Research laboratories and small prototype workshops want one bench machine for two jobs. One is moving a focused-ultrasound probe over a specimen in straight lines. The other is light routing of plastic, wood and thin aluminium. We need a desktop CNC router, delivered with the probe fitted and ready to drive a 48 V, 300 W spindle later. We plan 2,000 a year.

The specimen, often a water bath, must stay still. The room is dry and indoors, with some dust and dripping water.

The probe is given: 64 mm diameter, 37 mm high, 450 g, with three M3 threads on a 50 mm circle in its top. Its hollow face has a 50 mm radius and is 6 mm deep. A groove 0.5 mm deep runs round it 12 mm above the rim, and an M4 bleed thread leads to the face. Water must fill the path to the specimen and circulate at 0.05 bar through hoses of 3 mm bore.

An emergency stop must cut power to motion and tool until someone resets it.

We are a general machine builder with saws, lathes, mills, sheet-metal work and assembly. Our suppliers cast, mould, extrude, forge, stamp, print, coat and make electronics.

| Target | Limit |
|---|---|
| Field | 400 × 300 mm, all of it usable 10 mm above the bed |
| Vertical travel | at least 100 mm |
| Tool mass | 2 kg |
| Side force at cutter | 50 N |
| Load on bed | 100 N |
| Travel speed | at least 30 mm/s |
| Smallest dependable move | 0.05 mm |
| Sound focus | 10 to 20 mm below the contact face |
| Machine at any position, without cables | 950 wide, 800 deep, 700 mm high |
| Free bench beside it | 350 × 600 mm |
| Total mass | 35 kg |
| Mains | 230 V, 500 W |
| Power lost | head must not drop |
| Cost to make, without probe | €700 |

# The design

**What the axes must push**

I estimate the vertical slide at 3.4 kg with its brake, and the carriage behind it at 1.8 kg. With a 2 kg tool, Z lifts 5.4 kg, or 53 N, and X moves 7.2 kg. Adding 50 N of cutting force, Z needs about 103 N. X needs about 57 N at 1 m/s², plus guide drag.

**The specimen stands still, so the gantry moves**

A moving table would carry and shake the water bath. I fix the bed and move a gantry over it.

One screw in the middle would save a motor. But 50 N at the end of X acts 202 mm off centre, and that 10 N m would have to be held by the wheels alone. So each side gets its own screw and motor, 580 mm apart. Both sides meet hard stops at the same place, which squares the gantry.

**Screws, not belts**

A 20-tooth belt pulley of 2 mm pitch moves 40 mm a turn, or 0.2 mm for each of a stepper's 200 steps. That misses 0.05 mm. A 2 mm screw is fine enough but must turn at 900 rpm for 30 mm/s, where a 24 V stepper is weak. An 8 mm lead gives 0.04 mm a step and 225 rpm.

Four bought NEMA 23 motors drive 10 mm screws through jaw couplings. I count on 0.6 N m while running and 40 % efficiency: 2π × 0.6 / 0.008 × 0.4 = 188 N on X and Z, and twice that on Y. The coupling is rated 5 N m.

A sprung second half in each nut takes up play, but only while the load stays below the spring's force. A 50 N cut would open a 25 N spring. So the X and Y nuts are sprung to 80 N, which covers 57 N and the 15 N I allow for the wheels' drag. On Z the head's 53 N always presses one way, and 25 N is enough. A spring costs about 1.1 times its force in thrust. That leaves 188 − 88 = 100 N on X, 200 N on Y and 188 − 28 = 160 N on Z.

**Keeping thrust out of the motors**

Each screw has an 8 × 16 × 5 bearing at both ends and an E-clip outside each bearing. Whichever way the nut pushes, the clip at the opposite end holds, so the screw is only ever pulled and can't buckle. At a 400 N stall the clip bears on an 8 to 7 mm groove wall, 11.8 mm² if complete. Even half that area sees only 68 MPa.

On X and Y the journals leave 4.5 mm between bearing and thread. Off the rail, the bearing plate slides 4 mm inward, so the clip goes on from the side. A picked shim sets the end play.

**Wheels in the frame's own slots**

Profiled linear guides would be stiffer, but need rails, blocks and machined seats on three long members. The cost aim decides for acetal wheels running in the slots of 40 × 80 C-channel. The screw lies inside the channel.

Each carriage has two 6 mm plates and six double wheels, with rims 20 mm apart to match the slots. One row sits on eccentric sleeves for preload. A 50 N push at the lowest tool position acts about 248 mm below the beam's middle. Along X it can put 50 × 248 / 100 = 124 N on one wheel at each end. Front to back, over 80 mm between slots, it puts 50 × 288 / 80 = 180 N on the lower row of three and 130 N on the upper.

The plates are 120 mm long. X needs 404 + 120 + 2 × 58 = 640 mm of beam, and Y needs 308 + 120 + 128 + 14 = 570 mm of rail. For the carriage alone, 58 mm at the front would do. But then the cone, when low, would meet the front beam over the first 60 mm of Y. With 70 mm more it stops 10 mm behind the beam.

**The vertical slide**

Two 12 mm rods run in four ball bushes in a fixed block. The face, rods, screw and motor move together. At the bottom, 50 N acts 263 mm below the block's centre. Bush centres are 30 mm apart, so each takes 50 × 263 / 2 / 30 + 12 = 231 N. The head's 53 N, even if all of it hung 88 mm ahead at the tool, adds 53 × 88 / 2 / 30 = 78 N, which makes 309 N. The bushes are rated 410 N.

**Water in front of the probe**

The focus lies 50 − 6 = 44 mm below the probe's rim. A 29 mm cone puts it 15 mm under the membrane. At the membrane the beam's radius is about 8 mm, inside an opening of 16 mm radius.

The cone hangs from the probe's groove by six set screws. An O-ring of 1.5 mm in a 1.15 mm gap is squeezed 23 %. At 0.05 bar the membrane carries 0.005 × π × 16² = 4 N.

Cup and cone are clear acrylic, so bubbles show. At 2,000 a year each justifies a mould. The 15 mm back plate is too thick to mould with the cup, so it is routed from sheet and cemented on.

**Frame and bed**

Two 20 × 80 cross beams are notched for the Y rails, and bent 3 mm corner plates tie the joints. The bed is 12 mm MDF, cheap to replace when a cutter marks it. It lies on two bearers and seven ties. At the rear the board overhangs its last tie by 58 mm, where 100 N on a 100 mm strip gives 5,800 / 2,400 = 2.4 MPa. In the middle of a 456 mm tie, 100 N gives 11,400 N mm over about 700 mm³, or 16 MPa. On one 550 mm bearer it gives 13,750 N mm, or 20 MPa.

**Processes for 2,000 a year**

Casting tools for so many different plates would not pay. Long members are sawn profile with tapped core holes. The Z block, Z base, nut blocks and motor mounts are slices of special extrusions, so the dies form their bores and angles; only the Z block's bush bores are then finished to H7. Carriage plates and uprights are laser-cut, and holes that must agree are drilled in one set-up. The bearing plates and the Z slide's end plates are milled from flat bar, and one bearing plate serves all six places. Wheels and sleeves are turned.

**Ends of travel, cables and mains**

Two lever switches per axis trip 2 mm before the hard stops. Their closed contacts are in series, so a broken wire also halts the axis.

One drag chain serves Y and one X. The leads of the Z motor and its brake bow out behind the slide.

Under the bed, only 20 mm is free below the ties, and water would drip on mains parts. So the electronics go in a separate steel box, 215 × 430 × 62 mm on 6 mm feet. It holds a 48 V and a 24 V supply, four drivers and the controller. The stop button drops two relays, which cut the drivers and the spindle until reset. An 11 m³/h fan cools it: an assumed 80 W warms its free flow by about 22 °C. The box throttles that flow, so its heat is still to be measured.

**Building and service**

Wheels and screw drives are built aside. The wheels stand in the outer plate, the rail slides between them, the drive drops into the channel and long axle screws close the carriage. Then come base, Y motors, bed, uprights with the X module, Z slide, probe, chains and box. Notches in the bed let a key reach the lower axle screws. Holes in the motor mounts reach the X and Y couplings.

**Where the targets stand**

- Field: Y is met, with 304 mm between switches, and the cone reaches down to 3 mm above the bed. X has just 404 − 4 = 400 mm, with nothing to spare for the switches' scatter, so its stop posts must be shorter. Even at the front stop the low cone clears the front beam by 70 − 60 = 10 mm. Z still homes first, to lift the cone off the specimen.
- Vertical travel: met, 116 − 4 = 112 mm against 100.
- Tool mass: to be tested; Z has thrust for it.
- Spindle later: its feed is drawn, 300 / 48 = 6.25 A from a 7.3 A supply. Its clamp isn't, and must be.
- Side force: to be tested. The bushes hold, but with the slide low the rods overhang their lower bushes by about 130 mm and bend some 0.2 mm, roughly 0.3 mm at the tool. The buyer must say whether that will do; if not, the rods must be thicker.
- Bed load: met, 2.4 MPa in the board, where dry MDF breaks at about 20, and at most 20 MPa in the profiles, which yield at about 170.
- Speed: to be tested; laid out for 33 mm/s.
- Smallest move: 0.04 mm a step; to be tested under load. The X and Y nuts take up play to 80 N, against 57 N plus the wheels' drag, which is still to be measured. But their springs don't hold the screws, whose shims leave 0.05 mm of end play. When X or Y turns back, the drag first shifts the screw by that much, so a first move of 0.05 mm can be lost whole. After a reversal the target is missed until the shims are picked closer.
- Focus: met, 15 mm.
- Size: met. About 850 wide with the X chain at its right end, 731 deep over screw heads and motor knobs, 619 high with Z up.
- Bench beside it: met, about 220 × 511 mm over screws and plugs.
- Mass: estimated 28 kg, to be weighed.
- Mains: 230 V met. 500 W is to be tested, as 300 W of spindle and 150 W of motor supply leave 50 W for losses. That asks for 90 % efficiency, so the motors' real draw must be worked out first.
- Power lost: holding is met; how far the head sinks before the brake grips is to be tested. The head turns the screw with at most 53 × 0.008 / 2π = 0.067 N m. With hands below, friction and the motor's detent are not enough. So the Z motor has a spring-applied brake of 0.5 N m, seven times that torque, where the others have a hand knob. Its current comes through the drivers' relay, so it also grips when the stop is pressed. While that relay is closed the brake is open, so the controller must never switch off the Z driver alone. And with the brake on and no knob, nobody can wind the head up by hand: a trapped hand stays held until the machine is reset and Z driven up. That calls for a longer rear shaft with a knob beyond the brake, which the model doesn't have.
- Emergency stop, and the water's seal and flow at 0.05 bar: to be tested.
- Cost: not costed; all parts must be priced before release. Wheels in slots, shared plates and sawn profile serve it.

A safe path for the probe's cable is missed: the cable must be lifted off the beam for the last 50 mm of X. No hand belongs beside a moving carriage, so an arm must hold the cable clear over the whole stroke. Where the arm stands has to be worked out with a real cable, which must bow through 404 mm of X and 116 mm of Z without touching the X chain or the specimen. The model doesn't have this arm, and the machine can't be released without it.

Dust and drips stay open: MDF swells if left wet and needs a sealing coat, the wheels need wipers, and the box's controls and vents need seals and hoods. The model has none of these. A 400 N stall is more end thrust than such small ball bearings should see often, so the motors' torque must be limited or thrust bearings fitted.

design.py (build123d, millimetres) builds the pieces and their assembly, and ends with product, the parts list, where each made piece names the folder of its shop programs. Its other words: bodies: what moves as one, the first standing still; joins: how the copies of a body hold; joints: a tree, each at 0 in the pose drawn; flexible: thin and springy; stops: copies that meet at the end of a range; loops: pins that close a linkage; couples: gears, screws, belts and cables; followers: pushed along until they touch; cables: drawn only; order: each copy with the way it comes from, and how far; show: about six seconds of the product at work; carries: the load of its use; yearly: how many are made in a year; spec: the ratings, loads, sizes and flows of such a product; drives: what moves each axis; tools: tool points with their payload. Part 1 of 4:

FILE: design.py
import math
from collections import defaultdict, namedtuple
from contextlib import contextmanager
from functools import cache

from build123d import *


# V-slot profiles, 20 series
CELL, CELL_R, CORE_HOLE = 20, 1.5, 4.2
SLOT_MOUTH, SLOT_GAP, SLOT_WIDE, SLOT_LIP, SLOT_DEEP, WEB = 8.8, 6.2, 11, 1.6, 6, 1.7
SLOT_PITCHES = (-30, -10, 10, 30)
CHANNEL_CELLS = (*[(-CELL, v) for v in SLOT_PITCHES], (0, -30), (0, 30))  # about the lead screw
BOARD_CELLS = tuple((0, v) for v in SLOT_PITCHES)
RAIL_SCREWS = ((-CELL, -10), (-CELL, 10), (0, -30), (0, 30))
RAIL_BACK, RAIL_FRONT, RAIL_H, END_TAP = -30, 10, 80, 16

# Standard fasteners
CLEAR = {3: 3.4, 4: 4.5, 5: 5.5}
PITCH = {2: 0.4, 3: 0.5, 4: 0.7, 5: 0.8, 6: 1}
CAP_HEAD = {3: 5.5, 4: 7, 5: 8.5}  # ISO 4762
KEY = {3: 2.5, 4: 3, 5: 4}
SINK_D = 11.2  # ISO 10642 M5
CBORE_D, CBORE_H, CORE_CBORE_H = 9.5, 5.5, 6.5  # the deeper one seats a head on a profile's core
WASHER_D, WASHER_T, SPRING_WASHER_T, M4_WASHER_T, SMALL_WASHER_T, NUT_M4_H = 11, 1, 1.2, 0.8, 0.5, 3.2
LEAD_IN, EDGE, SEAT_CHAMFER = 0.5, 0.3, 1
NUT_TAP, BRIDGE_TAP, BLOCK_TAP, POST_TAP = (3, 8, 10), (4, 13, 15), (5, 13, 16), (5, 8, 10)  # thread, tapped and drilled depth

# Base
Y_SCREW_X, Y_SCREW_Z, Y_RAIL_L, X_BEAM_L = 290, 100, 570, 640
BEAM_Z, NOTCH_L, BEAM_CHAMFER = 60, 60.2, 4
CORNER_T, BEND_R, WINDOW_D = 3, 4, 30
CORNER_TOP, CORNER_SHOULDER, CORNER_REACH, CORNER_ARCH, CORNER_FOOT = 144, 33, 67, 12, -6
CORNER_FLANGE_H, CORNER_FLANGE_L, CORNER_SLOT = 58, 26, 8.5
BEAM_SCREW_U, BEAM_SCREW_Z, FLANGE_SCREW_Z = 52, (30, 90), (30, 50)
END_W, END_T, END_SCREW_U, END_SCREW_V, END_SPARE_V = 60, 10, 25, 35, 13
BASE_L, BASE_FRONT = Y_RAIL_L + 2 * (END_T + CORNER_T), -70  # so far forward that the low cone clears the front beam
BASE_MIDDLE, BASE_BACK = BASE_FRONT + BASE_L / 2, BASE_FRONT + BASE_L
BEARER_X, BEARER_Z, BEARER_L = Y_SCREW_X - BEAM_SCREW_U, 30, BASE_L - 2 * (CORNER_T + CELL)
TIE_Y, TIE_L = (-255, -185, -125, -55, 5, 65, 205), 2 * BEARER_X - CELL  # close together under the tool's field, and clear of the inserts
BED_W, BED_L, BED_T, BED_SCREW_Y, BED_SINK, BED_SINK_D = 500, 546, 12, (-235, -20, 235), 4.5, 10
BED_NOTCH_Y, BED_NOTCH_L, BED_NOTCH_DEEP, BED_R = 135, 40, 25, 6  # a key reaches the lower axle screws here
INSERT_GRID, INSERT_Y, INSERT_D, INSERT_PILOT, INSERT_L = (120, 130, 4, 4), -30, 10, 8.5, 10
NAME_W, NAME_H, NAME_T, NAME_X, NAME_Z = 122, 44, 1, -160, 58

# Screw drives
SCREW_D, LEAD, SCREW_END_D = 10, 8, 8  # Tr10x8 (P2), turned down at both ends
GROOVE_D, GROOVE_W, CLIP_T, CLIP_D = 7, 0.95, 0.9, 14  # DIN 6799 size 7
CLIP_SHIFT = 4  # a bearing plate slides so far in along its journal, which bares the groove for the clip
SHIM_T, SHIM_D, SHOULDER_GAP = 0.3, 11, 0.5  # the shim under the idle end's clip is picked for 0.05 of end play
BEARING_D, BEARING_W, INNER_RING_D, SHOULDER_D, SEAT_DEEP = 16, 5, 10.6, 13, 8  # 688
RACE_D = INNER_RING_D + 0.02  # radial play
SEAT_D = BEARING_D - 0.016
MOTOR_S, MOTOR_L, MOTOR_HOLES, MOTOR_PILOT, MOTOR_FRONT, MOTOR_REAR = 56.4, 76, 47.14, 38.1, 5, 12  # NEMA 23
SHAFT_D, SHAFT_L, SHAFT_BACK, SHAFT_FLAT, ROTOR_D = 8, 21, 14, 3.5, 38
MOUNT_L, MOUNT_BORE, MOUNT_KEY_HOLE, MOUNT_CHAMFER = 38, 38.3, 6, 2
COUPLING_D, COUPLING_L, HUB_L, COUPLING_AT, SCREW_END_AT = 20, 25, 8.5, 22, 24  # the last two count from the motor's face
HUB_SCREW_AT = (COUPLING_L - HUB_L) / 2
KNOB_D, KNOB_T, KNOB_HUB_D, KNOB_HUB_L, KNOB_BORE, KNOB_CHAMFER = 32, 8, 18, 5, 8.05, 1
BRAKE_D, BRAKE_L, BRAKE_FLANGE_D, BRAKE_FLANGE_T, BRAKE_WELL = 40, 30, 55, 3, 16  # on the Z motor's back, instead of a knob
BRAKE_HUB_D, BRAKE_HUB_L, BRAKE_HUB_AT, BRAKE_HOLES = 18, 10, 2, ((-24, 0), (24, 0), (0, -24))
NUT_FLANGE_L, NUT_FLANGE_W, NUT_FLANGE_T, NUT_BODY_D, NUT_L, NUT_HOLES = 32, 16, 3.5, 13, 26, 24
NUT_BLOCK_L, NUT_BLOCK_H, NUT_BLOCK_BACK, NUT_BLOCK_BORE, NUT_BLOCK_SCREWS = 52, 32, -8.5, NUT_BODY_D + 0.3, 40

# Carriages
PLATE_L, PLATE_H, PLATE_T, PLATE_R, PLATE_GAP, PLATE_GRID = 120, 126, 6, 8, 4, 41
INNER_U, OUTER_U = RAIL_FRONT + PLATE_GAP, RAIL_BACK - PLATE_GAP
WHEEL_D, WHEEL_WAIST, WHEEL_CROWN, WHEEL_L, WHEEL_SEAT_D = 25, 21, 6, 30, 15.93
PRELOAD = 0.05  # by which the eccentrics press each wheel into its slot
AXLE_PITCH, AXLE_V = 50, RAIL_H / 2 + (WHEEL_D + WHEEL_CROWN - SLOT_MOUTH) / 2 - PRELOAD
AXLES = [(w * AXLE_PITCH, v * AXLE_V) for v in (-1, 1) for w in (-1, 0, 1)]
SPACER_D, SPACER_L, JOURNAL_D, AXLE_BORE = 10, (INNER_U - OUTER_U - WHEEL_L) / 2, 7.99, 5.1
SLEEVE_L = 2 * SPACER_L + WHEEL_L - 1  # it ends short of the inner plate, so the axle screw clamps both inner rings
SPACER_BORE, DISTANCE_L = 8.1, WHEEL_L - 2 * BEARING_W
SPIGOT_D, SPIGOT_L, SPIGOT_SEAT_D, SPIGOT_SEAT = 6.9, 1, 7, 1.2  # stands each sleeve in its place on the outer plate
ECCENTRIC, ECCENTRIC_FLATS, ECCENTRIC_FLATS_L = 0.5, 8, 6

# Limit switches, V3 size; heights count from the middle of the case
SWITCH_L, SWITCH_H, SWITCH_T, SWITCH_HOLE, SWITCH_PIVOT = 27.8, 15.9, 10.3, 3.1, (-11.1, 5.15)
LEVER_HINGE, LEVER_L, LEVER_LIFT, LEVER_SWING, PLUNGER_X, PLUNGER_TOP = (-11.5, 8.2), 50, 6.9, 6.8, 6.3, 10.75
LEVER_TIP, LEVER_PRESSED = LEVER_HINGE[0] + LEVER_L, 9.5  # 15.1 high when free, 9.2 when it bottoms, and at least 2.8 from its trip to there
SWITCH_SET_HOLE = 4.5  # each switch swings about its first screw, and is locked by the second to trip 2 ahead of the hard stop
TAB_WIDE, TAB_THICK, TAB_LONG, COMMON_X, CONTACT_Y, RECEPTACLE_L = 4.8, 0.5, 8, -9, (4.5, -1.5), 18
POST_D, POST_U, POST_V = 12, 22, 14
SWITCH_W, SWITCH_V = PLATE_L / 2 - LEVER_PRESSED, POST_V + 2 - LEVER_TIP  # on an inner plate; the lever's tip meets the post

# Travel between the hard stops, and where the axes stand
X_TRAVEL, Y_TRAVEL, Z_TRAVEL = 404, 308, 116
X_AT, Y_AT = -24, 395
X_RANGE = (-X_TRAVEL / 2 - X_AT, X_TRAVEL / 2 - X_AT)
POST_L = (X_BEAM_L - X_TRAVEL - PLATE_L) / 2
LONG_POST_L = POST_L - BASE_FRONT  # at the front of Y
SHORT_POST_L = Y_RAIL_L - Y_TRAVEL - PLATE_L - LONG_POST_L  # at the rear of Y, since the tool hangs ahead of the gantry
Y_FRONT_STOP = BASE_FRONT + CORNER_T + END_T + LONG_POST_L + PLATE_L / 2
Y_RANGE = (Y_FRONT_STOP - Y_AT, Y_FRONT_STOP + Y_TRAVEL - Y_AT)
# At the front stop the cone stands 10 behind the front beam. Z homes upward before Y moves, to lift the cone off the specimen.

# Gantry
X_SCREW_Y, X_SCREW_Z = Y_AT - RAIL_BACK, 303
UPRIGHT_X, UPRIGHT_T = X_BEAM_L / 2 + END_T, 8
UPRIGHT_FOOT, UPRIGHT_KNEE, UPRIGHT_TOP, UPRIGHT_FRONT, UPRIGHT_NOSE = 86, 172, 344, -55, -4
UPRIGHT_BOLTS = [(y * PLATE_GRID, Y_SCREW_Z + z * PLATE_GRID) for z in (0, 1) for y in (-1, 0, 1)]
UPRIGHT_RELIEFS = [(w, Y_SCREW_Z + v) for w, v in AXLES if v > 0]  # clear of the axles' tips
LEDGE_L, LEDGE_H = 116, 34

# Z axis
Z_BASE_Y, Z_BASE_T, Z_BASE_HALF, Z_BASE_H, Z_FLANGE_T, Z_FLANGE_L = Y_AT - PLATE_GAP - PLATE_T, 5, 64, 136, 4, 32
Z_FACE_Y, Z_FACE_L, Z_FOOT_Z, Z_SCREW_Y = 305, 220, 217, 350
Z_PLATE_W, Z_PLATE_L, Z_PLATE_T = 84, 74, 8
Z_BEARING_PROUD, Z_SCREW_OUT = 0.2, 3.5  # both bearings stand proud, so their clips slide on from the side
Z_SEAT = BEARING_W - Z_BEARING_PROUD
Z_CELL_Y, Z_PLATE_BACK = Z_FACE_Y + CELL / 2 - Z_SCREW_Y, Z_FACE_Y + Z_PLATE_L - Z_SCREW_Y  # from the screw
Z_BLOCK_W, Z_BLOCK_FRONT, Z_BLOCK_BACK, Z_BLOCK_H, Z_BLOCK_UP = 70, -21, Z_BASE_Y - Z_BASE_T - Z_SCREW_Y, 66, 15
Z_BLOCK_SCREWS, Z_NUT_BORE, Z_NUT_POCKET = (28, 40), 17, (NUT_FLANGE_W + 2, NUT_FLANGE_L + 2, 7.5)
ROD_D, ROD_X, ROD_SEAT, BUSH_D, BUSH_L = 12, 22, 2, 21, 30  # LM12UU
ROD_SEAT_D, BUSH_SEAT_D = ROD_D + 0.03, BUSH_D + 0.01  # the bushes slide into an H7 bore
CIRCLIP_D, CIRCLIP_T, CIRCLIP_SLOT, CIRCLIP_Z = 22, 1, 1.1, BUSH_L + 0.05  # DIN 472 21 x 1 at both ends of each pair
Z_BRIDGE_Z = Z_FOOT_Z + Z_BLOCK_H + Z_TRAVEL
Z_RANGE = (X_SCREW_Z + Z_BLOCK_UP + Z_BLOCK_H / 2 - Z_BRIDGE_Z, X_SCREW_Z + Z_BLOCK_UP - Z_BLOCK_H / 2 - Z_FOOT_Z)
Z_MOTOR_Z = Z_FOOT_Z + Z_FACE_L + Z_PLATE_T
Z_FACE_CBORE_D, Z_FACE_BOLT_Z = 7.5, Z_BRIDGE_Z + END_T / 2 - Z_FOOT_Z - Z_FACE_L / 2
COVER_T, COVER_R, COVER_SCREW_Z, TAB_L, TAB_W, TAB_FRONT, TAB_INSETS = 2, 2, (23, 108, 197), 23, 20, 18, (3, 18)
Z_SWITCH_Y = 365
P_CLIP_BORE, P_CLIP_R, P_CLIP_REACH = 4.8, 3.6, 11  # it grips the spindle's 5 mm lead

# Probe
PROBE_Y, PROBE_D, PROBE_TOP, PROBE_H, PROBE_LEAD_Z = 262, 64, 167, 37, 153
PROBE_PCD = 50  # three M3 in its top
PROBE_FOCUS, PROBE_DISH, PROBE_NOSE = 50, 6, 2  # the face's radius and depth, and the taper that leads the O-ring on
BLEED_D, BLEED_TAP = 2, (4, 8, 10)  # from the top of the dish to a screw in the probe's top
PROBE_GROOVE_W, PROBE_GROOVE = 2.2, 0.5  # the cone hangs in it by its set screws
CONE_DRAFT, CUP_DRAFT = 0.6, 1
SLOPE = math.tan(math.radians(CONE_DRAFT))
HOLDER_W, HOLDER_H, HOLDER_BACK, HOLDER_RING, HOLDER_SLEEVE = 72, 147, Z_FACE_Y - PROBE_Y, 14, 44
HOLDER_T, HOLDER_FLOOR, HOLDER_WALL, HOLDER_BORE = 15, 4.5, 4, 28
HOLDER_HOLES, HOLDER_SCREW_X, HOLDER_FRONT = (93, 108, 123, 138), 30, HOLDER_BACK - HOLDER_T
CONE_D, CONE_COLLAR, CONE_NECK_D, CONE_NECK, CONE_TIP_D, CONE_H, CONE_WALL = 70, 18, 58, 10, 38, 29, 3
CONE_BORE, CONE_SEAL_Z, CONE_SEAL_D, CONE_SEAL_W, CONE_SCREW_Z = 64.2, 5, 66.3, 2, 12  # the O-ring is squeezed 23 % and greased with silicone
CONE_INSERTS, CONE_INSERT = 6, 3  # brass M2 inserts: the size is their length and their hole, and the knurl beyond it is melted in
PORT_D, PORT_HOLE, PORT_BORE, PORT_L, PORT_Z, PORT_ANGLE = 4, 4.05, 2, 22, -6, -20
PORT_COLLAR_D, PORT_COLLAR_L, PORT_STEM_D, BARB_D, BARB_L, HOSE_D = 5, 3, 3.5, 4.2, 5, 4.5  # for a hose of 3 mm bore

# Drag chains, 18 x 25 inside
LINK, LINK_H, LINK_W, LINK_ROOM, LINK_FLOOR, LINK_PIN, CHAIN_R = 35, 23, 35, 25, 2.5, 6, 39
CHAIN_END_HOLE, CHAIN_END_HOLES, CHAIN_END_FLOOR = 24, 13, 2
X_CHAIN_Y, X_CHAIN_TOP, X_CHAIN_LOW, X_CHAIN_PIN, X_LINKS, X_LINKS_LYING = 417, 436, 360, 106, 22, 12
Y_CHAIN_X, Y_CHAIN_TOP, Y_CHAIN_LOW, Y_CHAIN_PIN, Y_LINKS, Y_LINKS_LYING = -375, 149, 16, -4, 12, 2
Y_CHAIN_START = 300
BRACKET_T, BRACKET_R, BRACKET_W = 4, 5, 25
MAST_X, MAST_H, MAST_L, MAST_T, MAST_TOP = -312.5, 120, 50, 8, X_CHAIN_TOP - LINK_H / 2
SHELF_SCREW_Y, SHELF_SCREW_Z, SHELF_H = Y_CHAIN_PIN + CHAIN_END_HOLE, (108, 120), 37
STRAP_W, STRAP_H, STRAP_SCREWS, ARM_H, ARM_REACH = 32, 38, 16, 24, 48

# Control box, about its near right corner
BOX_X, BOX_Y, BOX_TURN = -418, 138, 3
BOX_W, BOX_L, BOX_H, BOX_T, BOX_R, BOX_FOOT, BOX_LIP = 215, 430, 62, 1, 1, 6, 16
BOX_FLOOR, BOX_TOP = BOX_FOOT + BOX_T, BOX_FOOT + BOX_H
BOX_SCREWS, COVER_EARTH_AT = ((50, 14), (215, 14), (380, 14)), (12, 37)
CONTROL_X, STOP_Y, DIAL_Y, BUTTON_Y = -45, 44, 101, (150, 190, 230)
PANEL_HOLE, DIAL_HOLE, TAPPING_PILOT, STANDOFF_HOLE, STUD_HOLE = 16.2, 7.2, 2.2, 4.2, 3
FOOT_PITCH = (140, 370)
INLET_X, INLET_Z, INLET_W, INLET_H, INLET_SCREWS = -38, 37, 47.5, 27.5, 40  # cut-out of an IEC 60320 C14 inlet with switch and fuse
SOCKET_X, SOCKET_Z = [-201 + 27 * k for k in range(6)], 53  # GX16
Supply = namedtuple("Supply", "at wide long pitches thread screw_in terminals")
SUPPLY_48, SUPPLY_24 = Supply((-150, 133), 115, 215, (50, 150), 4, 4, 9), Supply((-159, 340), 97, 159, (77, 117), 3, 2, 7)
SUPPLY_H, TERMINAL_PITCH = 30, 9.5
DRIVER_L, DRIVER_W, DRIVER_H, DRIVER_FOOT, DRIVER_SCREWS, DRIVER_X, DRIVER_Y = 86, 50, 21, 3, 79, -48, (95, 162, 229, 296)
PCB_W, PCB_L, PCB_T, PCB_INSET, PCB_AT, PCB_STAND = 90, 100, 1.6, 4, (-61, 377), 8
PCB_PLUGS = {"24 V": (-30, -43), "drivers": (-38.5, -32), "48 V": (-38.5, 0), "spindle": (-38.5, 22), "limits": (-22, 44), "fan": (27, 44), "panel": (41, 10),
             "stop": (41, -16), "x": (-11, -45), "y1": (2.8, -45), "y2": (16.6, -45), "z": (30.4, -45)}
USB_X, USB_Z, USB_W, USB_H = 5, BOX_FOOT + PCB_STAND + PCB_T + 5.5, 14, 13  # USB type B
FAN_S, FAN_T, FAN_SCREWS, FAN_Y, FAN_Z = 40, 10, 32, 400, 46
VENT_Y, VENT_PITCH, VENTS, VENT_W, VENT_H = 60, 10, 14, 4, 30
LOOP_X, LOOP_PITCH, LOOP_Y, LOOP_Z = -4, 2, (250, 350), (30, 45, 60)
EARTH_STUDS, EARTH_STUD_HOLE, TAG_T, TAG_L, TAG_BARREL = ((-75, 12), (-48, 60), (-159, 250)), 4, 0.75, 17, 3.3

LOW = (Align.CENTER, Align.CENTER, Align.MIN)
HIGH = (Align.CENTER, Align.CENTER, Align.MAX)
MOTOR_SQUARE = [(u * MOTOR_HOLES / 2, v * MOTOR_HOLES / 2) for u in (-1, 1) for v in (-1, 1)]
END_SQUARE = [(u * END_SCREW_U, v * END_SCREW_V) for u in (-1, 1) for v in (-1, 1)]
CORNER_SCREWS = [(-END_SCREW_U, END_SCREW_V), (END_SCREW_U, END_SCREW_V), (END_SCREW_U, -END_SCREW_V)]
POST_HOLES = [(POST_U, v * POST_V) for v in (-1, 1)]
SWITCH_PIVOTS, SWITCH_SETS = ([(w * (SWITCH_W + end * SWITCH_PIVOT[1]), SWITCH_V + end * SWITCH_PIVOT[0]) for w in (-1, 1)] for end in (1, -1))
GRID = [(w * PLATE_GRID, v * PLATE_GRID) for w in (-1, 0, 1) for v in (-1, 0, 1)]
X, Y, Z = Vector(1, 0, 0), Vector(0, 1, 0), Vector(0, 0, 1)


def at(origin, z=Z, x=None):
    """A place by its origin and the ways of its z and x axes."""
    return Location(Plane(origin, x_dir=x or (Y if abs(Vector(z).X) > 0.9 else X), z_dir=z))


def span(x0, x1, y0, y1):
    """A rectangle by its sides, as a sketch."""
    with BuildSketch() as sketch:
        with Locations(((x0 + x1) / 2, (y0 + y1) / 2)):
            Rectangle(abs(x1 - x0), abs(y1 - y0))
    return sketch.sketch


def outline(*points, plane=Plane.XY):
    """A closed outline as a sketch; a third number rounds that corner."""
    with BuildSketch(plane) as sketch:
        with BuildLine():
            Polyline(*[p[:2] for p in points], close=True)
        make_face()
        for p in points:
            if len(p) > 2:
                fillet(sketch.vertices().sort_by_distance((*p[:2], 0))[0], p[2])
    return sketch.sketch


def bent(a, b, t=BRACKET_T, r=BRACKET_R, plane=Plane.XY, corner=(0, 0)):
    """The section of a sheet bent square: legs a along x and b along y from its outer corner."""
    u, v, (x, y) = math.copysign(t, a), math.copysign(t, b), corner
    return outline((x, y, r + t), (x + a, y), (x + a, y + v), (x + u, y + v, r), (x + u, y + b), (x, y + b), plane=plane)


def turned(*points):
    """Half a section, (radius, z), to be revolved about z."""
    return outline(*points, plane=Plane.XZ)


@cache
def blind_tap(d, thread, drill):
    """The room of a blind tapped hole that goes down from z = 0."""
    r = (d - PITCH[d]) / 2
    with BuildPart() as hole:
        revolve(turned((0, 0), (d / 2, 0), (d / 2, -thread), (r, -thread), (r, -drill), (0, -drill - 0.6 * r)), Axis.Z)
    return hole.part


@cache
def bearing_seat(deep, through, chamfer_by):
    """The room of a 688's seat with its lead-in and shoulder, down from z = 0."""
    r = SEAT_D / 2
    with BuildPart() as seat:
        revolve(turned((0, 0), (r + chamfer_by, 0), (r, -chamfer_by), (r, -deep), (SHOULDER_D / 2, -deep), (SHOULDER_D / 2, -through), (0, -through)), Axis.Z)
    return seat.part


# ---------------------------------------------------------------- profiles

@cache
def v_slot(cells):
    """The section of a V-slot profile made of 20 mm cells."""
    face, floor, slant = CELL / 2, CELL / 2 - SLOT_DEEP, 1.2
    slot = [(SLOT_MOUTH / 2, face), (SLOT_GAP / 2, face - (SLOT_MOUTH - SLOT_GAP) / 2), (SLOT_GAP / 2, face - SLOT_LIP),
            (SLOT_WIDE / 2, face - SLOT_LIP), (SLOT_WIDE / 2, SLOT_WIDE / 2 + slant), (floor - slant, floor)]
    neck = face - SLOT_WIDE / 2 - WEB
    void = [(floor - slant, floor), (face - neck - slant, face - neck), (face - WEB, face - neck)]
    void += [(x, CELL - y) for x, y in reversed(void)]
    with BuildSketch() as section:
        with Locations(*cells):
            Rectangle(CELL, CELL)
        fillet(section.vertices(), CELL_R)
        for x, y in cells:
            for angle, (dx, dy) in ((0, (0, 1)), (90, (-1, 0)), (180, (0, -1)), (270, (1, 0))):
                half = void if (x + dx * CELL, y + dy * CELL) in cells else slot
                with Locations(Location((x, y), angle)):
                    Polygon(*[(-u, v) for u, v in half], *reversed(half), align=None, mode=Mode.SUBTRACT)
        if cells == CHANNEL_CELLS:  # webs into the channel's corners
            for side in (-1, 1):
                with Locations((-14.5, side * 24.5)):
                    Rectangle(12, WEB, rotation=-45 * side)
        with Locations(*cells):
            Circle(CORE_HOLE / 2, mode=Mode.SUBTRACT)
    return section.sketch


def tapped_profile(cells, length, taps):
    """A length of profile about z = 0, with these core holes tapped M5 at both ends."""
    with BuildPart() as bar:
        extrude(v_slot(cells), length / 2, dir=Z, both=True)
        with Locations(*[(x, y, end * (length - END_TAP) / 2) for x, y in taps for end in (-1, 1)]):
            Cylinder(2.5, END_TAP, mode=Mode.SUBTRACT)
    return bar.part


def make_y_rail():
    return tapped_profile(CHANNEL_CELLS, Y_RAIL_L, RAIL_SCREWS)


def make_x_beam():
    return tapped_profile(CHANNEL_CELLS, X_BEAM_L, RAIL_SCREWS)


def make_cross_beam():
    """y is up and +x the outside. Both ends are notched for the Y rails."""
    end = X_BEAM_L / 2
    with BuildPart() as beam:
        add(tapped_profile(BOARD_CELLS, X_BEAM_L, [(0, z - BEAM_Z) for z in FLANGE_SCREW_Z]))
        for side in (-1, 1):
            with Locations((0, RAIL_H / 2, side * end)):
                Box(2 * CELL, RAIL_H, 2 * NOTCH_L, mode=Mode.SUBTRACT)
            with Locations(Location((CELL / 2, 0, side * end), (0, 45, 0))):  # room for the corner plate's bend
                Box(BEAM_CHAMFER * math.sqrt(2), 2 * RAIL_H, BEAM_CHAMFER * math.sqrt(2), mode=Mode.SUBTRACT)
            with Locations(at((CELL / 2, BEARER_Z - BEAM_Z, side * BEARER_X), X)):
                Hole(CLEAR[5] / 2)
    return beam.part


def make_bed_bearer():
    with BuildPart() as bearer:
        add(tapped_profile(((0, 0),), BEARER_L, [(0, 0)]))
        with Locations(*[at((CELL / 2, 0, y), X) for y in TIE_Y]):
            CounterBoreHole(CLEAR[5] / 2, CBORE_D / 2, CORE_CBORE_H)
    return bearer.part


def make_bed_tie():
    return tapped_profile(((0, 0),), TIE_L, [(0, 0)])


def make_z_face():
    """-x is the tool side. Four sunk screws in the slots hold the bridge."""
    with BuildPart() as face:
        add(tapped_profile(BOARD_CELLS, Z_FACE_L, BOARD_CELLS))
        with Locations(*[at((-CELL / 2, v, Z_FACE_BOLT_Z), -X) for v in SLOT_PITCHES]):
            CounterBoreHole(CLEAR[4] / 2, Z_FACE_CBORE_D / 2, CORE_CBORE_H)
    return face.part


# ---------------------------------------------------------------- base

def make_corner_plate():
    """x runs from the lead screw toward the bed, y up from the table; the outer face is z = 0."""
    edge, foot = RAIL_BACK - CORNER_T, BEAM_Z - RAIL_H / 2
    bend = edge + BEND_R + CORNER_T
    with BuildPart() as plate:
        extrude(outline((bend, 0), (CORNER_FOOT, 0, 2), (CORNER_ARCH, foot, 2), (CORNER_REACH, foot, 3), (CORNER_REACH, Y_SCREW_Z, 3),
                        (CORNER_SHOULDER, CORNER_TOP, 3), (edge, CORNER_TOP, 4), (edge, CORNER_FLANGE_H + CORNER_T), (bend, CORNER_FLANGE_H + CORNER_T)), CORNER_T, dir=-Z)
        extrude(bent(bend + 1 - edge, -CORNER_FLANGE_L, CORNER_T, BEND_R, plane=Plane.XZ, corner=(edge, 0)), CORNER_FLANGE_H, dir=Y)
        fillet(plate.edges().filter_by(Axis.X).group_by(Axis.Z)[0], 3)
        with BuildSketch():
            with Locations((bend - 1, CORNER_FLANGE_H + CORNER_T / 2)):  # bend relief
                SlotOverall(6, CORNER_T)
            with Locations((0, Y_SCREW_Z)):
                Circle(WINDOW_D / 2)
                with Locations(*MOTOR_SQUARE):
                    Circle(CLEAR[5] / 2)
                with Locations(*CORNER_SCREWS):
                    SlotOverall(CORNER_SLOT - 1, CLEAR[5])
            with Locations(*[(BEAM_SCREW_U - 1, z) for z in BEAM_SCREW_Z]):
                SlotOverall(CORNER_SLOT + 1, CLEAR[5])
        extrude(amount=-CORNER_T, mode=Mode.SUBTRACT)
        with Locations(*[at((edge, z, -CORNER_T - CELL / 2), -X) for z in FLANGE_SCREW_Z]):
            Hole(CLEAR[5] / 2, CORNER_T)
    return plate.part


def make_mirrored_corner_plate():
    with BuildPart() as plate:
        add(make_corner_plate())
        mirror(about=Plane.YZ, mode=Mode.REPLACE)
    return plate.part


def make_bearing_plate():
    """Closes a channel and carries the screw's bearing; the outer face is z = 0."""
    with BuildPart() as plate:
        Box(END_W, RAIL_H, END_T, align=HIGH)
        add(bearing_seat(SEAT_DEEP, END_T, SEAT_CHAMFER), mode=Mode.SUBTRACT)
        with Locations(*MOTOR_SQUARE, *END_SQUARE):
            Hole(2.5)
        with Locations((0, -END_SPARE_V), (0, END_SPARE_V)):
            Hole(1.5)
        with Locations(*RAIL_SCREWS):
            CounterBoreHole(CLEAR[5] / 2, CBORE_D / 2, CBORE_H)
        with Locations(*POST_HOLES):  # the stop post takes one of the two
            CounterSinkHole(CLEAR[5] / 2, SINK_D / 2, counter_sink_angle=90)
    return plate.part


def make_bed():
    with BuildPart() as bed:
        with BuildSketch() as plan:
            Rectangle(BED_W, BED_L)
            with Locations((0, BED_NOTCH_Y)), GridLocations(BED_W, 0, 2, 1):
                Rectangle(2 * BED_NOTCH_DEEP, BED_NOTCH_L, mode=Mode.SUBTRACT)
            fillet(plan.vertices(), BED_R)
        extrude(amount=-BED_T)
        with Locations((0, INSERT_Y)), GridLocations(*INSERT_GRID):
            Hole(INSERT_PILOT / 2)
        with Locations(*[(x * BEARER_X, y) for x in (-1, 1) for y in BED_SCREW_Y]):
            CounterBoreHole(CLEAR[5] / 2, BED_SINK_D / 2, BED_SINK)
    return bed.part


def make_nameplate():
    with BuildPart() as plate:
        with BuildSketch():
            RectangleRounded(NAME_W, NAME_H, 4)
        extrude(amount=NAME_T)
    return plate.part


# ---------------------------------------------------------------- carriages and drives

def carriage_blank():
    """x runs along the rail; the face away from the rail is z = 0."""
    with BuildPart() as blank:
        with BuildSketch():
            RectangleRounded(PLATE_L, PLATE_H, PLATE_R)
        extrude(amount=-PLATE_T)
    return blank.part


def make_inner_plate():
    with BuildPart() as plate:
        add(carriage_blank())
        with Locations(*AXLES, (-NUT_BLOCK_SCREWS / 2, 0), (NUT_BLOCK_SCREWS / 2, 0)):
            CounterSinkHole(AXLE_BORE / 2, SINK_D / 2, counter_sink_angle=90)
        with Locations(*GRID):
            Hole(2)
        with Locations(*SWITCH_PIVOTS):
            Hole(1.5)
        with Locations(*SWITCH_SETS):
            Hole(SWITCH_SET_HOLE / 2)
    return plate.part


def make_outer_plate():
    with BuildPart() as plate:
        add(carriage_blank())
        with Locations(*AXLES, *GRID):
            Hole(2.5)
        with Locations(*[(w, v, -PLATE_T) for w, v in AXLES]):
            Cylinder(SPIGOT_SEAT_D / 2, SPIGOT_SEAT, align=LOW, mode=Mode.SUBTRACT)
    return plate.part


def wheel_tread():
    """(radius, z) of the two bevelled rims, from z = 0 up."""
    bevel = (WHEEL_D - WHEEL_WAIST) / 2
    rim = [(WHEEL_WAIST / 2, 0), (WHEEL_D / 2, bevel), (WHEEL_D / 2, bevel + WHEEL_CROWN), (WHEEL_WAIST / 2, 2 * bevel + WHEEL_CROWN)]
    return rim + [(r, z + CELL) for r, z in rim]


def make_wheel():
    r = WHEEL_SEAT_D / 2
    seat = [(SHOULDER_D / 2, BEARING_W), (r, BEARING_W), (r, EDGE), (r + EDGE, 0)]
    with BuildPart() as wheel:
        revolve(turned(*wheel_tread(), *[(r, WHEEL_L - z) for r, z in reversed(seat)], *seat), Axis.Z)
    return wheel.part


def axle_sleeve(throw):
    """The head stands on z = 0, and the journal goes through both bearings. Bore and spigot lie off its axis by the throw."""
    with BuildPart() as sleeve:
        Cylinder(SPACER_D / 2, SPACER_L, align=LOW)
        Cylinder(JOURNAL_D / 2, SLEEVE_L, align=LOW)
        chamfer(sleeve.edges().sort_by(Axis.Z)[-1], EDGE)
        with Locations((-throw, 0)):
            Cylinder(SPIGOT_D / 2, SPIGOT_L, align=HIGH)
        with Locations((-throw, 0, SLEEVE_L)):
            CounterSinkHole(AXLE_BORE / 2, AXLE_BORE / 2 + EDGE, counter_sink_angle=90)
    return sleeve.part


def make_axle_sleeve():
    return axle_sleeve(0)


def make_eccentric():
    with BuildPart() as eccentric:
        add(axle_sleeve(ECCENTRIC))
        with GridLocations(0, ECCENTRIC_FLATS + 4, 1, 2):
            Box(SPACER_D, 4, ECCENTRIC_FLATS_L, align=LOW, mode=Mode.SUBTRACT)
    return eccentric.part


def spacer_tube(length):
    with BuildPart() as tube:
        Cylinder(SPACER_D / 2, length, align=LOW)
        Hole(SPACER_BORE / 2)
    return tube.part


def make_spacer():
    return spacer_tube(SPACER_L)


def make_distance_tube():  # between a wheel's inner rings
    return spacer_tube(DISTANCE_L)


def nut_block_section():
    with BuildSketch() as section:
        add(span(NUT_BLOCK_BACK, INNER_U, -NUT_BLOCK_H / 2, NUT_BLOCK_H / 2))
        fillet(section.vertices(), 1)
        Circle(NUT_BLOCK_BORE / 2, mode=Mode.SUBTRACT)
    return section.sketch


def make_nut_block():
    with BuildPart() as block:
        extrude(nut_block_section(), NUT_BLOCK_L / 2, both=True)
        with Locations(*[at((INNER_U, 0, w * NUT_BLOCK_SCREWS / 2), X) for w in (-1, 1)]):
            Hole(2.5, INNER_U)
        with Locations(*[at((0, v * NUT_HOLES / 2, -NUT_BLOCK_L / 2), -Z) for v in (-1, 1)]):
            add(blind_tap(*NUT_TAP), mode=Mode.SUBTRACT)
    return block.part


def stop_post(length):
    with BuildPart() as post:
        Cylinder(POST_D / 2, length, align=HIGH)
        chamfer(post.edges().filter_by(GeomType.CIRCLE), LEAD_IN)
        add(blind_tap(*POST_TAP), mode=Mode.SUBTRACT)
    return post.part


def make_stop_post():
    return stop_post(POST_L)


def make_short_stop_post():
    return stop_post(SHORT_POST_L)


def make_long_stop_post():
    return stop_post(LONG_POST_L)


def motor_mount_section():
    with BuildSketch() as section:
        Rectangle(MOTOR_S, MOTOR_S)
        chamfer(section.vertices(), MOUNT_CHAMFER)
        Circle(MOUNT_BORE / 2, mode=Mode.SUBTRACT)  # takes the NEMA 23 pilot
        with Locations(*MOTOR_SQUARE):
            Circle(CLEAR[5] / 2, mode=Mode.SUBTRACT)
    return section.sketch


MOUNT_KEY_HOLES = [(0, MOTOR_S / 2, COUPLING_AT + end * HUB_SCREW_AT) for end in (-1, 1)]


def make_motor_mount():
    """It guards the coupling. The motor's face is z = 0."""
    with BuildPart() as mount:
        extrude(motor_mount_section(), MOUNT_L, dir=Z)
        with Locations(*[at(spot, Y) for spot in MOUNT_KEY_HOLES]):  # a key reaches the coupling's set screws from below
            Hole(MOUNT_KEY_HOLE / 2, MOTOR_S / 2)
    return mount.part


def make_hand_knob():
    with BuildPart() as knob:
        Cylinder(KNOB_D / 2, KNOB_T, align=LOW)
        chamfer(knob.edges().filter_by(GeomType.CIRCLE), KNOB_CHAMFER)
        Cylinder(KNOB_HUB_D / 2, KNOB_HUB_L, align=HIGH)
        Hole(KNOB_BORE / 2)
        with Locations(at((0, KNOB_D / 2, KNOB_T / 2), Y)):
            Hole(2, KNOB_D / 2)
    return knob.part


# ---------------------------------------------------------------- gantry

def make_upright():
    """x runs back from the carriage's middle, y up from the table."""
    back = PLATE_L / 2
    with BuildPart() as upright:
        extrude(outline((UPRIGHT_FRONT, UPRIGHT_FOOT, 3), (back, UPRIGHT_FOOT, 3), (back + 3, UPRIGHT_TOP, 4), (UPRIGHT_NOSE, UPRIGHT_TOP, 4), (UPRIGHT_FRONT, UPRIGHT_KNEE, 20)), UPRIGHT_T, dir=-Z)
        with Locations(*UPRIGHT_BOLTS, *UPRIGHT_RELIEFS):
            Hole(CLEAR[5] / 2)
        with Locations((X_SCREW_Y - Y_AT, X_SCREW_Z)):
            Hole(WINDOW_D / 2)
            with Locations(*MOTOR_SQUARE, *END_SQUARE):
                Hole(CLEAR[5] / 2)
        with Locations(*[(SHELF_SCREW_Y, z) for z in SHELF_SCREW_Z]):
            Hole(2)
    return upright.part


def make_ledge():
    """The upright stands on its top edge, y = 0."""
    with BuildPart() as ledge:
        with BuildSketch():
            RectangleRounded(LEDGE_L, LEDGE_H, 3, align=(Align.CENTER, Align.MAX))
            with Locations(*[(w * PLATE_GRID, Y_SCREW_Z - PLATE_GRID - UPRIGHT_FOOT) for w in (-1, 1)]):
                Circle(CLEAR[5] / 2, mode=Mode.SUBTRACT)
        extrude(amount=-PLATE_T)
    return ledge.part


MAST_BOLTS = [(0, 0, MAST_TOP - X_SCREW_Z - v) for v in SLOT_PITCHES[2:]]
MAST_TAPS = [(0, X_CHAIN_Y - Y_AT + MAST_T + y * CHAIN_END_HOLES / 2, MAST_T) for y in (-1, 1)]


def make_chain_mast():
    """A slice of unequal angle, upside down; its outer corner lies along x."""
    with BuildPart() as mast:
        extrude(outline((0, 0), (MAST_L, 0), (MAST_L, MAST_T), (MAST_T, MAST_T), (MAST_T, MAST_H), (0, MAST_H), plane=Plane.YZ), BRACKET_W / 2, both=True)
        with Locations(*[at(spot, -Y) for spot in MAST_BOLTS]):
            Hole(CLEAR[5] / 2)
        with Locations(*MAST_TAPS):
            Hole(2, MAST_T)
    return mast.part


ARM_X, ARM_Y, ARM_TOP = X_CHAIN_PIN - CHAIN_END_HOLE, X_CHAIN_Y - X_SCREW_Y - INNER_U - PLATE_T, X_CHAIN_LOW - LINK_H / 2 - X_SCREW_Z


def make_chain_arm():
    """Carries the X chain's moving end; x and z from the carriage's middle, y = 0 on its rear plate."""
    root, low, knee = ARM_X - BRACKET_W / 2, ARM_TOP - ARM_H, ARM_TOP - BRACKET_R - BRACKET_T
    with BuildPart() as arm:
        extrude(bent(-ARM_REACH, -ARM_H, plane=Plane.YZ.offset(root), corner=(BRACKET_T, ARM_TOP)), BRACKET_W, dir=X)
        extrude(outline((-10, PLATE_GRID + 9, 3), (-10, PLATE_GRID - 9, 3), (PLATE_GRID, low), (root, low), (root, knee - 3), (root - 4, knee - 3),
                        (root - 4, PLATE_GRID + 9, 3), plane=Plane.XZ), BRACKET_T, dir=Y)
        with Locations(*[at((x, BRACKET_T, PLATE_GRID), Y) for x in (0, PLATE_GRID)]):
            Hole(CLEAR[4] / 2)
        with Locations((ARM_X, ARM_Y, ARM_TOP)), GridLocations(0, CHAIN_END_HOLES, 1, 2):
            Hole(2)
    return arm.part


SHELF_TOP, SHELF_X = Y_CHAIN_TOP - LINK_H / 2, Y_CHAIN_X + UPRIGHT_X + UPRIGHT_T


def make_chain_shelf():
    """Carries the Y chain's moving end on the left upright."""
    with BuildPart() as shelf:
        extrude(bent(SHELF_X - LINK_W / 2, -SHELF_H, plane=Plane.XZ), BRACKET_W / 2, both=True)
        with Locations(*[at((-BRACKET_T, 0, z - SHELF_TOP), -X) for z in SHELF_SCREW_Z]):
            Hole(CLEAR[4] / 2)
        with Locations((SHELF_X, 0)), GridLocations(CHAIN_END_HOLES, 0, 2, 1):
            Hole(2)
    return shelf.part


STRAP_Z, STRAP_X = Y_CHAIN_LOW - LINK_H / 2 - BRACKET_T, Y_CHAIN_X + BEARER_X + CELL / 2


def make_chain_strap():
    """Holds the Y chain's fixed end, from the left bed bearer."""
    with BuildPart() as strap:
        extrude(bent(STRAP_X - LINK_W / 2, STRAP_H, plane=Plane.XZ), STRAP_W / 2, both=True)
        with Locations(*[at((-BRACKET_T, y * STRAP_SCREWS / 2, BEARER_Z - STRAP_Z), -X) for y in (-1, 1)]):
            Hole(CLEAR[5] / 2)
        with Locations((STRAP_X, 0)), GridLocations(CHAIN_END_HOLES, 0, 2, 1):
            Hole(2)
    return strap.part


# ---------------------------------------------------------------- Z axis; x and y count from its screw

Z_SWITCH_Z = (Z_FOOT_Z + TAB_INSETS[0] + Z_RANGE[1] + LEVER_PRESSED, Z_FOOT_Z + Z_FACE_L - TAB_INSETS[1] + Z_RANGE[0] - LEVER_PRESSED)
Z_SWITCH_PIVOTS, Z_SWITCH_SETS = ([(Z_SWITCH_Y - Z_SCREW_Y - end * SWITCH_PIVOT[0], z + up * end * SWITCH_PIVOT[1] - X_SCREW_Z) for z, up in zip(Z_SWITCH_Z, (-1, 1))] for end in (1, -1))
Z_BASE_BOLTS = [(x * PLATE_GRID, z * PLATE_GRID) for x in (-1, 1) for z in (-1, 1)]
Z_BLOCK_BOLTS = [(x * Z_BLOCK_SCREWS[0] / 2, z * Z_BLOCK_SCREWS[1] / 2) for x in (-1, 1) for z in (-1, 1)]
RODS = [(-ROD_X, 0), (ROD_X, 0)]


def z_base_section():
    front, back, side = Z_BLOCK_BACK, Z_BLOCK_BACK + Z_BASE_T, Z_BASE_HALF + Z_FLANGE_T
    return outline((-Z_BASE_HALF, front, 0.5), (Z_BASE_HALF, front, 1), (Z_BASE_HALF, front - Z_FLANGE_L, 0.5), (side, front - Z_FLANGE_L, 0.5), (side, back, 0.5), (-Z_BASE_HALF, back, 0.5))


def make_z_base():
    with BuildPart() as base:
        extrude(z_base_section(), Z_BASE_H / 2, both=True)
        with Locations(*[at((x, Z_BLOCK_BACK, z), -Y) for x, z in Z_BASE_BOLTS], *[at((x, Z_BLOCK_BACK + Z_BASE_T, Z_BLOCK_UP + z), Y) for x, z in Z_BLOCK_BOLTS]):
            CounterSinkHole(CLEAR[5] / 2, SINK_D / 2, Z_BASE_T, 90)
        with Locations(*[at((x, Z_BLOCK_BACK, z), -Y) for x, z in AXLES]):  # clear of the axles' tips
            Hole(CLEAR[5] / 2, Z_BASE_T)
        for holes, d in ((Z_SWITCH_PIVOTS, 3), (Z_SWITCH_SETS, SWITCH_SET_HOLE)):
            with Locations(*[at((Z_BASE_HALF + Z_FLANGE_T, y, z), X) for y, z in holes]):
                Hole(d / 2, Z_FLANGE_T)
    return base.part


def z_block_section(bores):
    with BuildSketch() as section:
        add(span(-Z_BLOCK_W / 2, Z_BLOCK_W / 2, Z_BLOCK_FRONT, Z_BLOCK_BACK))
        fillet(section.vertices(), 2)
        Circle(Z_NUT_BORE / 2, mode=Mode.SUBTRACT)
        with Locations(*RODS):
            Circle(bores / 2, mode=Mode.SUBTRACT)
    return section.sketch


def make_z_block():
    wide, long, deep = Z_NUT_POCKET
    with BuildPart() as block:
        extrude(z_block_section(BUSH_SEAT_D), Z_BLOCK_H / 2, both=True)
        chamfer([e for e in block.edges().filter_by(GeomType.CIRCLE) if e.radius > BUSH_D / 2 - 1], EDGE)
        with Locations(*[(x, y, end * (CIRCLIP_Z + CIRCLIP_SLOT / 2)) for x, y in RODS for end in (-1, 1)]):
            Cylinder(CIRCLIP_D / 2, CIRCLIP_SLOT, mode=Mode.SUBTRACT)
        with BuildSketch(Plane.XY.offset(Z_BLOCK_H / 2)):
            SlotOverall(long, wide, rotation=90)
        extrude(amount=-deep, mode=Mode.SUBTRACT)
        with Locations(*[(0, y * NUT_HOLES / 2, Z_BLOCK_H / 2 - deep) for y in (-1, 1)]):
            add(blind_tap(*NUT_TAP), mode=Mode.SUBTRACT)
        with Locations(*[at((x, Z_BLOCK_BACK, z), Y) for x, z in Z_BLOCK_BOLTS]):
            add(blind_tap(*BLOCK_TAP), mode=Mode.SUBTRACT)
    return block.part


def z_end_blank():
    """Top and foot are screwed to the face's core holes; the outer face is z = 0."""
    with BuildPart() as blank:
        extrude(span(-Z_PLATE_W / 2, Z_PLATE_W / 2, Z_PLATE_BACK - Z_PLATE_L, Z_PLATE_BACK), Z_PLATE_T, dir=-Z)
        with Locations(*[(x, Z_CELL_Y) for x in SLOT_PITCHES]):
            CounterBoreHole(CLEAR[5] / 2, CBORE_D / 2, CBORE_H)
    return blank.part


def make_z_top():
    with BuildPart() as top:
        add(z_end_blank())
        Hole(MOUNT_BORE / 2)  # takes the NEMA 23 pilot
        with Locations(*MOTOR_SQUARE):
            Hole(2.5)
    return top.part


def with_rod_seats(blank, thick):
    with BuildPart() as plate:
        add(blank)
        add(bearing_seat(Z_SEAT, thick, LEAD_IN), mode=Mode.SUBTRACT)
        with Locations(*RODS):
            CounterSinkHole(CLEAR[5] / 2, SINK_D / 2, counter_sink_angle=90)
        with Locations(*[(x, y, -thick) for x, y in RODS]):
            Cylinder(ROD_SEAT_D / 2, ROD_SEAT, align=LOW, mode=Mode.SUBTRACT)
            Cone(ROD_SEAT_D / 2 + EDGE, ROD_SEAT_D / 2, EDGE, align=LOW, mode=Mode.SUBTRACT)
    return plate.part


def make_z_foot():
    return with_rod_seats(z_end_blank(), Z_PLATE_T)


def make_z_bridge():
    """Carries the rods' upper ends and the screw's upper bearing, under the coupling."""
    front = Z_CELL_Y + CELL / 2
    with BuildPart() as blank:
        extrude(span(-RAIL_H / 2, RAIL_H / 2, front, Z_PLATE_BACK), END_T, dir=-Z)
        with Locations(*[at((x, front, -END_T / 2), -Y) for x in SLOT_PITCHES]):
            add(blind_tap(*BRIDGE_TAP), mode=Mode.SUBTRACT)
    return with_rod_seats(blank.part, END_T)


def z_cover_blank():
    """y runs back from the face, z up from the foot."""
    with BuildPart() as cover:
        with BuildSketch(Plane.YZ):
            add(span(0, Z_PLATE_L, 0.2, Z_FACE_L - 0.2))
            with Locations(*[(CELL / 2, z) for z in COVER_SCREW_Z]):
                Circle(CLEAR[5] / 2, mode=Mode.SUBTRACT)
        extrude(amount=COVER_T)
    return cover.part


def make_z_cover():
    """The left cover: a flap is bent round the back of the coupling."""
    low, root = Z_BRIDGE_Z + END_T - Z_FOOT_Z + 0.5, COVER_R + COVER_T
    with BuildPart() as cover:
        add(z_cover_blank())
        extrude(Plane.YZ * span(Z_PLATE_L - root, Z_PLATE_L, low - 2, Z_FACE_L), COVER_T, dir=X, mode=Mode.SUBTRACT)
        extrude(bent(RAIL_H, -root - 2, COVER_T, COVER_R, Plane.XY.offset(low), (0, Z_PLATE_L)), Z_FACE_L - 0.2 - low, dir=Z)
        fillet(cover.edges().filter_by(Axis.Y).group_by(Axis.X)[-1], 3)
    return cover.part


def make_z_trip_cover():
    """The right cover: two tabs are bent out to press the limit switches."""
    root = COVER_R + 2
    with BuildPart() as cover:
        add(z_cover_blank())
        for end, way, inset in zip((0, Z_FACE_L), (1, -1), TAB_INSETS):
            extrude(Plane.YZ * span(TAB_FRONT - 2, TAB_FRONT + TAB_W + 2, end, end + way * (inset + root)), COVER_T, dir=X, mode=Mode.SUBTRACT)
            corner = (0, end + way * (inset - COVER_T))
            extrude(bent(TAB_L, way * (root + 2 * COVER_T), COVER_T, COVER_R, Plane.XZ.offset(-TAB_FRONT), corner), TAB_W, dir=Y)
        fillet(cover.edges().filter_by(Axis.Z).group_by(Axis.X)[-1], 3)
    return cover.part


def holder_plan(r, back):
    with BuildSketch() as plan:
        Circle(r)
        split(bisect_by=Plane.XZ)
        add(span(-r, r, 0, back))
    return plan.sketch

def make_probe_cup():  # cemented to its plate, which is too thick to be moulded with it
    """The probe hangs under the floor, z = 0; the flat back is at +y."""
    r = HOLDER_W / 2
    with BuildPart() as cup:
        extrude(holder_plan(r, HOLDER_BACK), HOLDER_SLEEVE, taper=CUP_DRAFT)
        split(bisect_by=Plane.XZ.offset(-HOLDER_FRONT))
        extrude(Plane.XY.offset(HOLDER_FLOOR) * holder_plan(r - HOLDER_WALL, HOLDER_FRONT - HOLDER_WALL), HOLDER_SLEEVE, taper=-CUP_DRAFT, mode=Mode.SUBTRACT)
        rim = [(-r - 1, HOLDER_RING), (-8, HOLDER_RING), (HOLDER_FRONT - HOLDER_WALL - 1, HOLDER_SLEEVE)]
        extrude(outline(*rim, (-r - 1, HOLDER_SLEEVE), plane=Plane.YZ), HOLDER_W, both=True, mode=Mode.SUBTRACT)
        fillet([e for e in cup.edges() if abs(e.center().Z - HOLDER_FLOOR) < 0.01], 1.5)
        with BuildSketch():
            Circle(HOLDER_BORE / 2)
            with PolarLocations(PROBE_PCD / 2, 3, -90):
                Circle(CLEAR[3] / 2)
        extrude(amount=HOLDER_FLOOR, taper=-CUP_DRAFT, mode=Mode.SUBTRACT)
    return cup.part


HOLDER_BOLT_HOLES = [(x * HOLDER_SCREW_X, y) for x in (-1, 1) for y in HOLDER_HOLES]


def make_probe_plate():
    """y runs up from the probe's top; the face toward the cup is z = 0."""
    with BuildPart() as plate:
        with BuildSketch():
            RectangleRounded(HOLDER_W, HOLDER_H, 3, align=(Align.CENTER, Align.MIN))
        extrude(amount=-HOLDER_T)
        with Locations(*HOLDER_BOLT_HOLES):
            Hole(CLEAR[5] / 2)
    return plate.part


def cone_walls():
    """Outside and inside as (radius, z), from the collar's rim to the tip; the probe's face lies at z = 0."""
    collar, neck, tip, bore = CONE_D / 2, CONE_NECK_D / 2, CONE_TIP_D / 2, CONE_BORE / 2
    return ([(collar, CONE_COLLAR), (collar - (CONE_COLLAR + CONE_WALL) * SLOPE, -CONE_WALL), (neck, -CONE_WALL, 0.8), (neck - CONE_NECK * SLOPE, -CONE_NECK), (tip, -CONE_H)],
            [(bore + LEAD_IN, CONE_COLLAR), (bore, CONE_COLLAR - LEAD_IN), (bore, 0), (neck - CONE_WALL, 0), (neck - CONE_WALL - CONE_NECK * SLOPE, -CONE_NECK), (tip - CONE_WALL, -CONE_H)])


def make_water_cone():
    outside, inside = cone_walls()
    with BuildPart() as cone:
        revolve(turned(*outside, *reversed(inside)), Axis.Z)
        with Locations((0, 0, CONE_SEAL_Z)):
            Cylinder(CONE_SEAL_D / 2, CONE_SEAL_W, mode=Mode.SUBTRACT)
        with PolarLocations(CONE_D / 2, CONE_INSERTS, PORT_ANGLE), Locations(at((0, 0, CONE_SCREW_Z), X)):
            Hole(CONE_INSERT / 2, 5)
        with PolarLocations(CONE_NECK_D / 2, 2, PORT_ANGLE), Locations(at((0, 0, PORT_Z), X)):
            Hole(PORT_HOLE / 2, 5)
    return cone.part


def port_stem():
    """(radius, z) from the collar to the barb's tip."""
    stem = PORT_STEM_D / 2
    return [(PORT_COLLAR_D / 2, CONE_WALL + PORT_COLLAR_L), (stem, CONE_WALL + PORT_COLLAR_L), (stem, PORT_L - BARB_L - 1), (BARB_D / 2, PORT_L - BARB_L), (stem - 0.2, PORT_L)]


def make_water_port():
    """Its spigot is glued into the cone's wall."""
    with BuildPart() as port:
        revolve(turned((0, 0), (PORT_D / 2, 0), (PORT_D / 2, CONE_WALL), (PORT_COLLAR_D / 2, CONE_WALL), *port_stem(), (0, PORT_L)), Axis.Z)
        Hole(PORT_BORE / 2)
    return port.part


# ---------------------------------------------------------------- control box

def around(centre, pitch_x, pitch_y):
    return [(centre[0] + x * pitch_x / 2, centre[1] + y * pitch_y / 2) for x in (-1, 1) for y in (-1, 1)]


DRIVER_HOLES = [(DRIVER_X + x * DRIVER_SCREWS / 2, y) for y in DRIVER_Y for x in (-1, 1)]
PCB_HOLES = around((0, 0), PCB_W - 2 * PCB_INSET, PCB_L - 2 * PCB_INSET)
PCB_Z = BOX_FOOT + PCB_STAND
FAN_HOLES = around((FAN_Y, FAN_Z), FAN_SCREWS, FAN_SCREWS)


def make_box_tray():
    """Floor, both end walls, and two lips that the cover is screwed to."""
    left, right, bend = BOX_T - BOX_W, -BOX_T, BOX_T + BOX_R
    inset = bend + 1
    with BuildPart() as tray:
        extrude(Plane.XY.offset(BOX_FOOT) * span(left + inset, right - inset, inset, BOX_L - inset), BOX_T, dir=Z)
        for y, way in ((0, 1), (BOX_L, -1)):
            extrude(bent(way * (inset + 1), 8, BOX_T, BOX_R, Plane.YZ.offset(left + inset + 1), (y, BOX_FOOT)), right - left - 2 * inset - 2, dir=X)
            wall = outline((left + 0.2, BOX_FOOT + inset + 1), (right - 0.2, BOX_FOOT + inset + 1), (right - 0.2, BOX_TOP - BOX_T, 1.5), (left + 0.2, BOX_TOP - BOX_T, 1.5), plane=Plane.XZ.offset(-y))
            extrude(wall, BOX_T, dir=Y * way)
        for x, way in ((left, 1), (right, -1)):
            extrude(bent(way * (inset + 1), BOX_LIP, BOX_T, BOX_R, Plane.XZ.offset(-inset - 1), (x, BOX_FOOT)), BOX_L - 2 * inset - 2, dir=Y)
            with Locations(*[at((x, y, z), X * -way) for y, z in BOX_SCREWS]):
                Hole(TAPPING_PILOT / 2, BOX_T)
        with BuildSketch(Plane.XY.offset(BOX_FOOT)):
            for supply in (SUPPLY_48, SUPPLY_24):
                with Locations(*around(supply.at, *supply.pitches)):
                    Circle(CLEAR[supply.thread] / 2)
            with Locations(*DRIVER_HOLES):
                Circle(STUD_HOLE / 2)
            with Locations(PCB_AT), Locations(*PCB_HOLES):
                Circle(STANDOFF_HOLE / 2)
            with Locations(*EARTH_STUDS):
                Circle(EARTH_STUD_HOLE / 2)
        extrude(amount=BOX_T, mode=Mode.SUBTRACT)
        with BuildSketch(Plane.XZ):
            with Locations((INLET_X, INLET_Z)):
                RectangleRounded(INLET_W, INLET_H, 1)
                with GridLocations(0, INLET_SCREWS, 1, 2):
                    Circle(CLEAR[3] / 2)
        extrude(amount=-BOX_T, mode=Mode.SUBTRACT)
        with BuildSketch(Plane.XZ.offset(-BOX_L)):
            with Locations(*[(x, SOCKET_Z) for x in SOCKET_X]):
                Circle(PANEL_HOLE / 2)
            with Locations((PCB_AT[0] + USB_X, USB_Z)):
                RectangleRounded(USB_W, USB_H, 1)
        extrude(amount=BOX_T, mode=Mode.SUBTRACT)
    return tray.part


def make_box_cover():
    with BuildPart() as cover:
        for x, way in ((0, -1), (-BOX_W, 1)):
            extrude(bent(way * BOX_W / 2, -BOX_H, BOX_T, BOX_R, Plane.XZ, (x, BOX_TOP)), BOX_L, dir=Y)
            with Locations(*[at((x, y, z), X * -way) for y, z in BOX_SCREWS]):
                Hole(CLEAR[3] / 2, BOX_T)
        with Locations(*[(CONTROL_X, y, BOX_TOP) for y in (STOP_Y, *BUTTON_Y)]):
            Hole(PANEL_HOLE / 2)
        with Locations((CONTROL_X, DIAL_Y, BOX_TOP)):
            Hole(DIAL_HOLE / 2)
        with BuildSketch(Plane.YZ):
            with Locations(COVER_EARTH_AT):
                Circle(CLEAR[4] / 2)
            with Locations(*FAN_HOLES):  # the fan's screws and grille
                Circle(CLEAR[3] / 2)
            with Locations((FAN_Y, FAN_Z)), PolarLocations(12.5, 10):
                SlotOverall(11, 4)
        extrude(amount=-BOX_T, mode=Mode.SUBTRACT)
        with BuildSketch(Plane.YZ.offset(-BOX_W)):  # air inlet
            with Locations(*[(VENT_Y + k * VENT_PITCH, FAN_Z - 2) for k in range(VENTS)]):
                SlotOverall(VENT_H, VENT_W, rotation=90)
        extrude(amount=BOX_T, mode=Mode.SUBTRACT)
    return cover.part


def make_controller_board():
    with BuildPart() as board:
        with BuildSketch():
            Rectangle(PCB_W, PCB_L)
            with Locations(*PCB_HOLES):
                Circle(1.6, mode=Mode.SUBTRACT)
        extrude(amount=PCB_T)
    return board.part


# ---------------------------------------------------------------- bought: fasteners

def hexagon(flats, z=0):
    with BuildSketch(Plane.XY.offset(z)) as sketch:
        RegularPolygon(flats / 2, 6, major_radius=False)
    return sketch.sketch
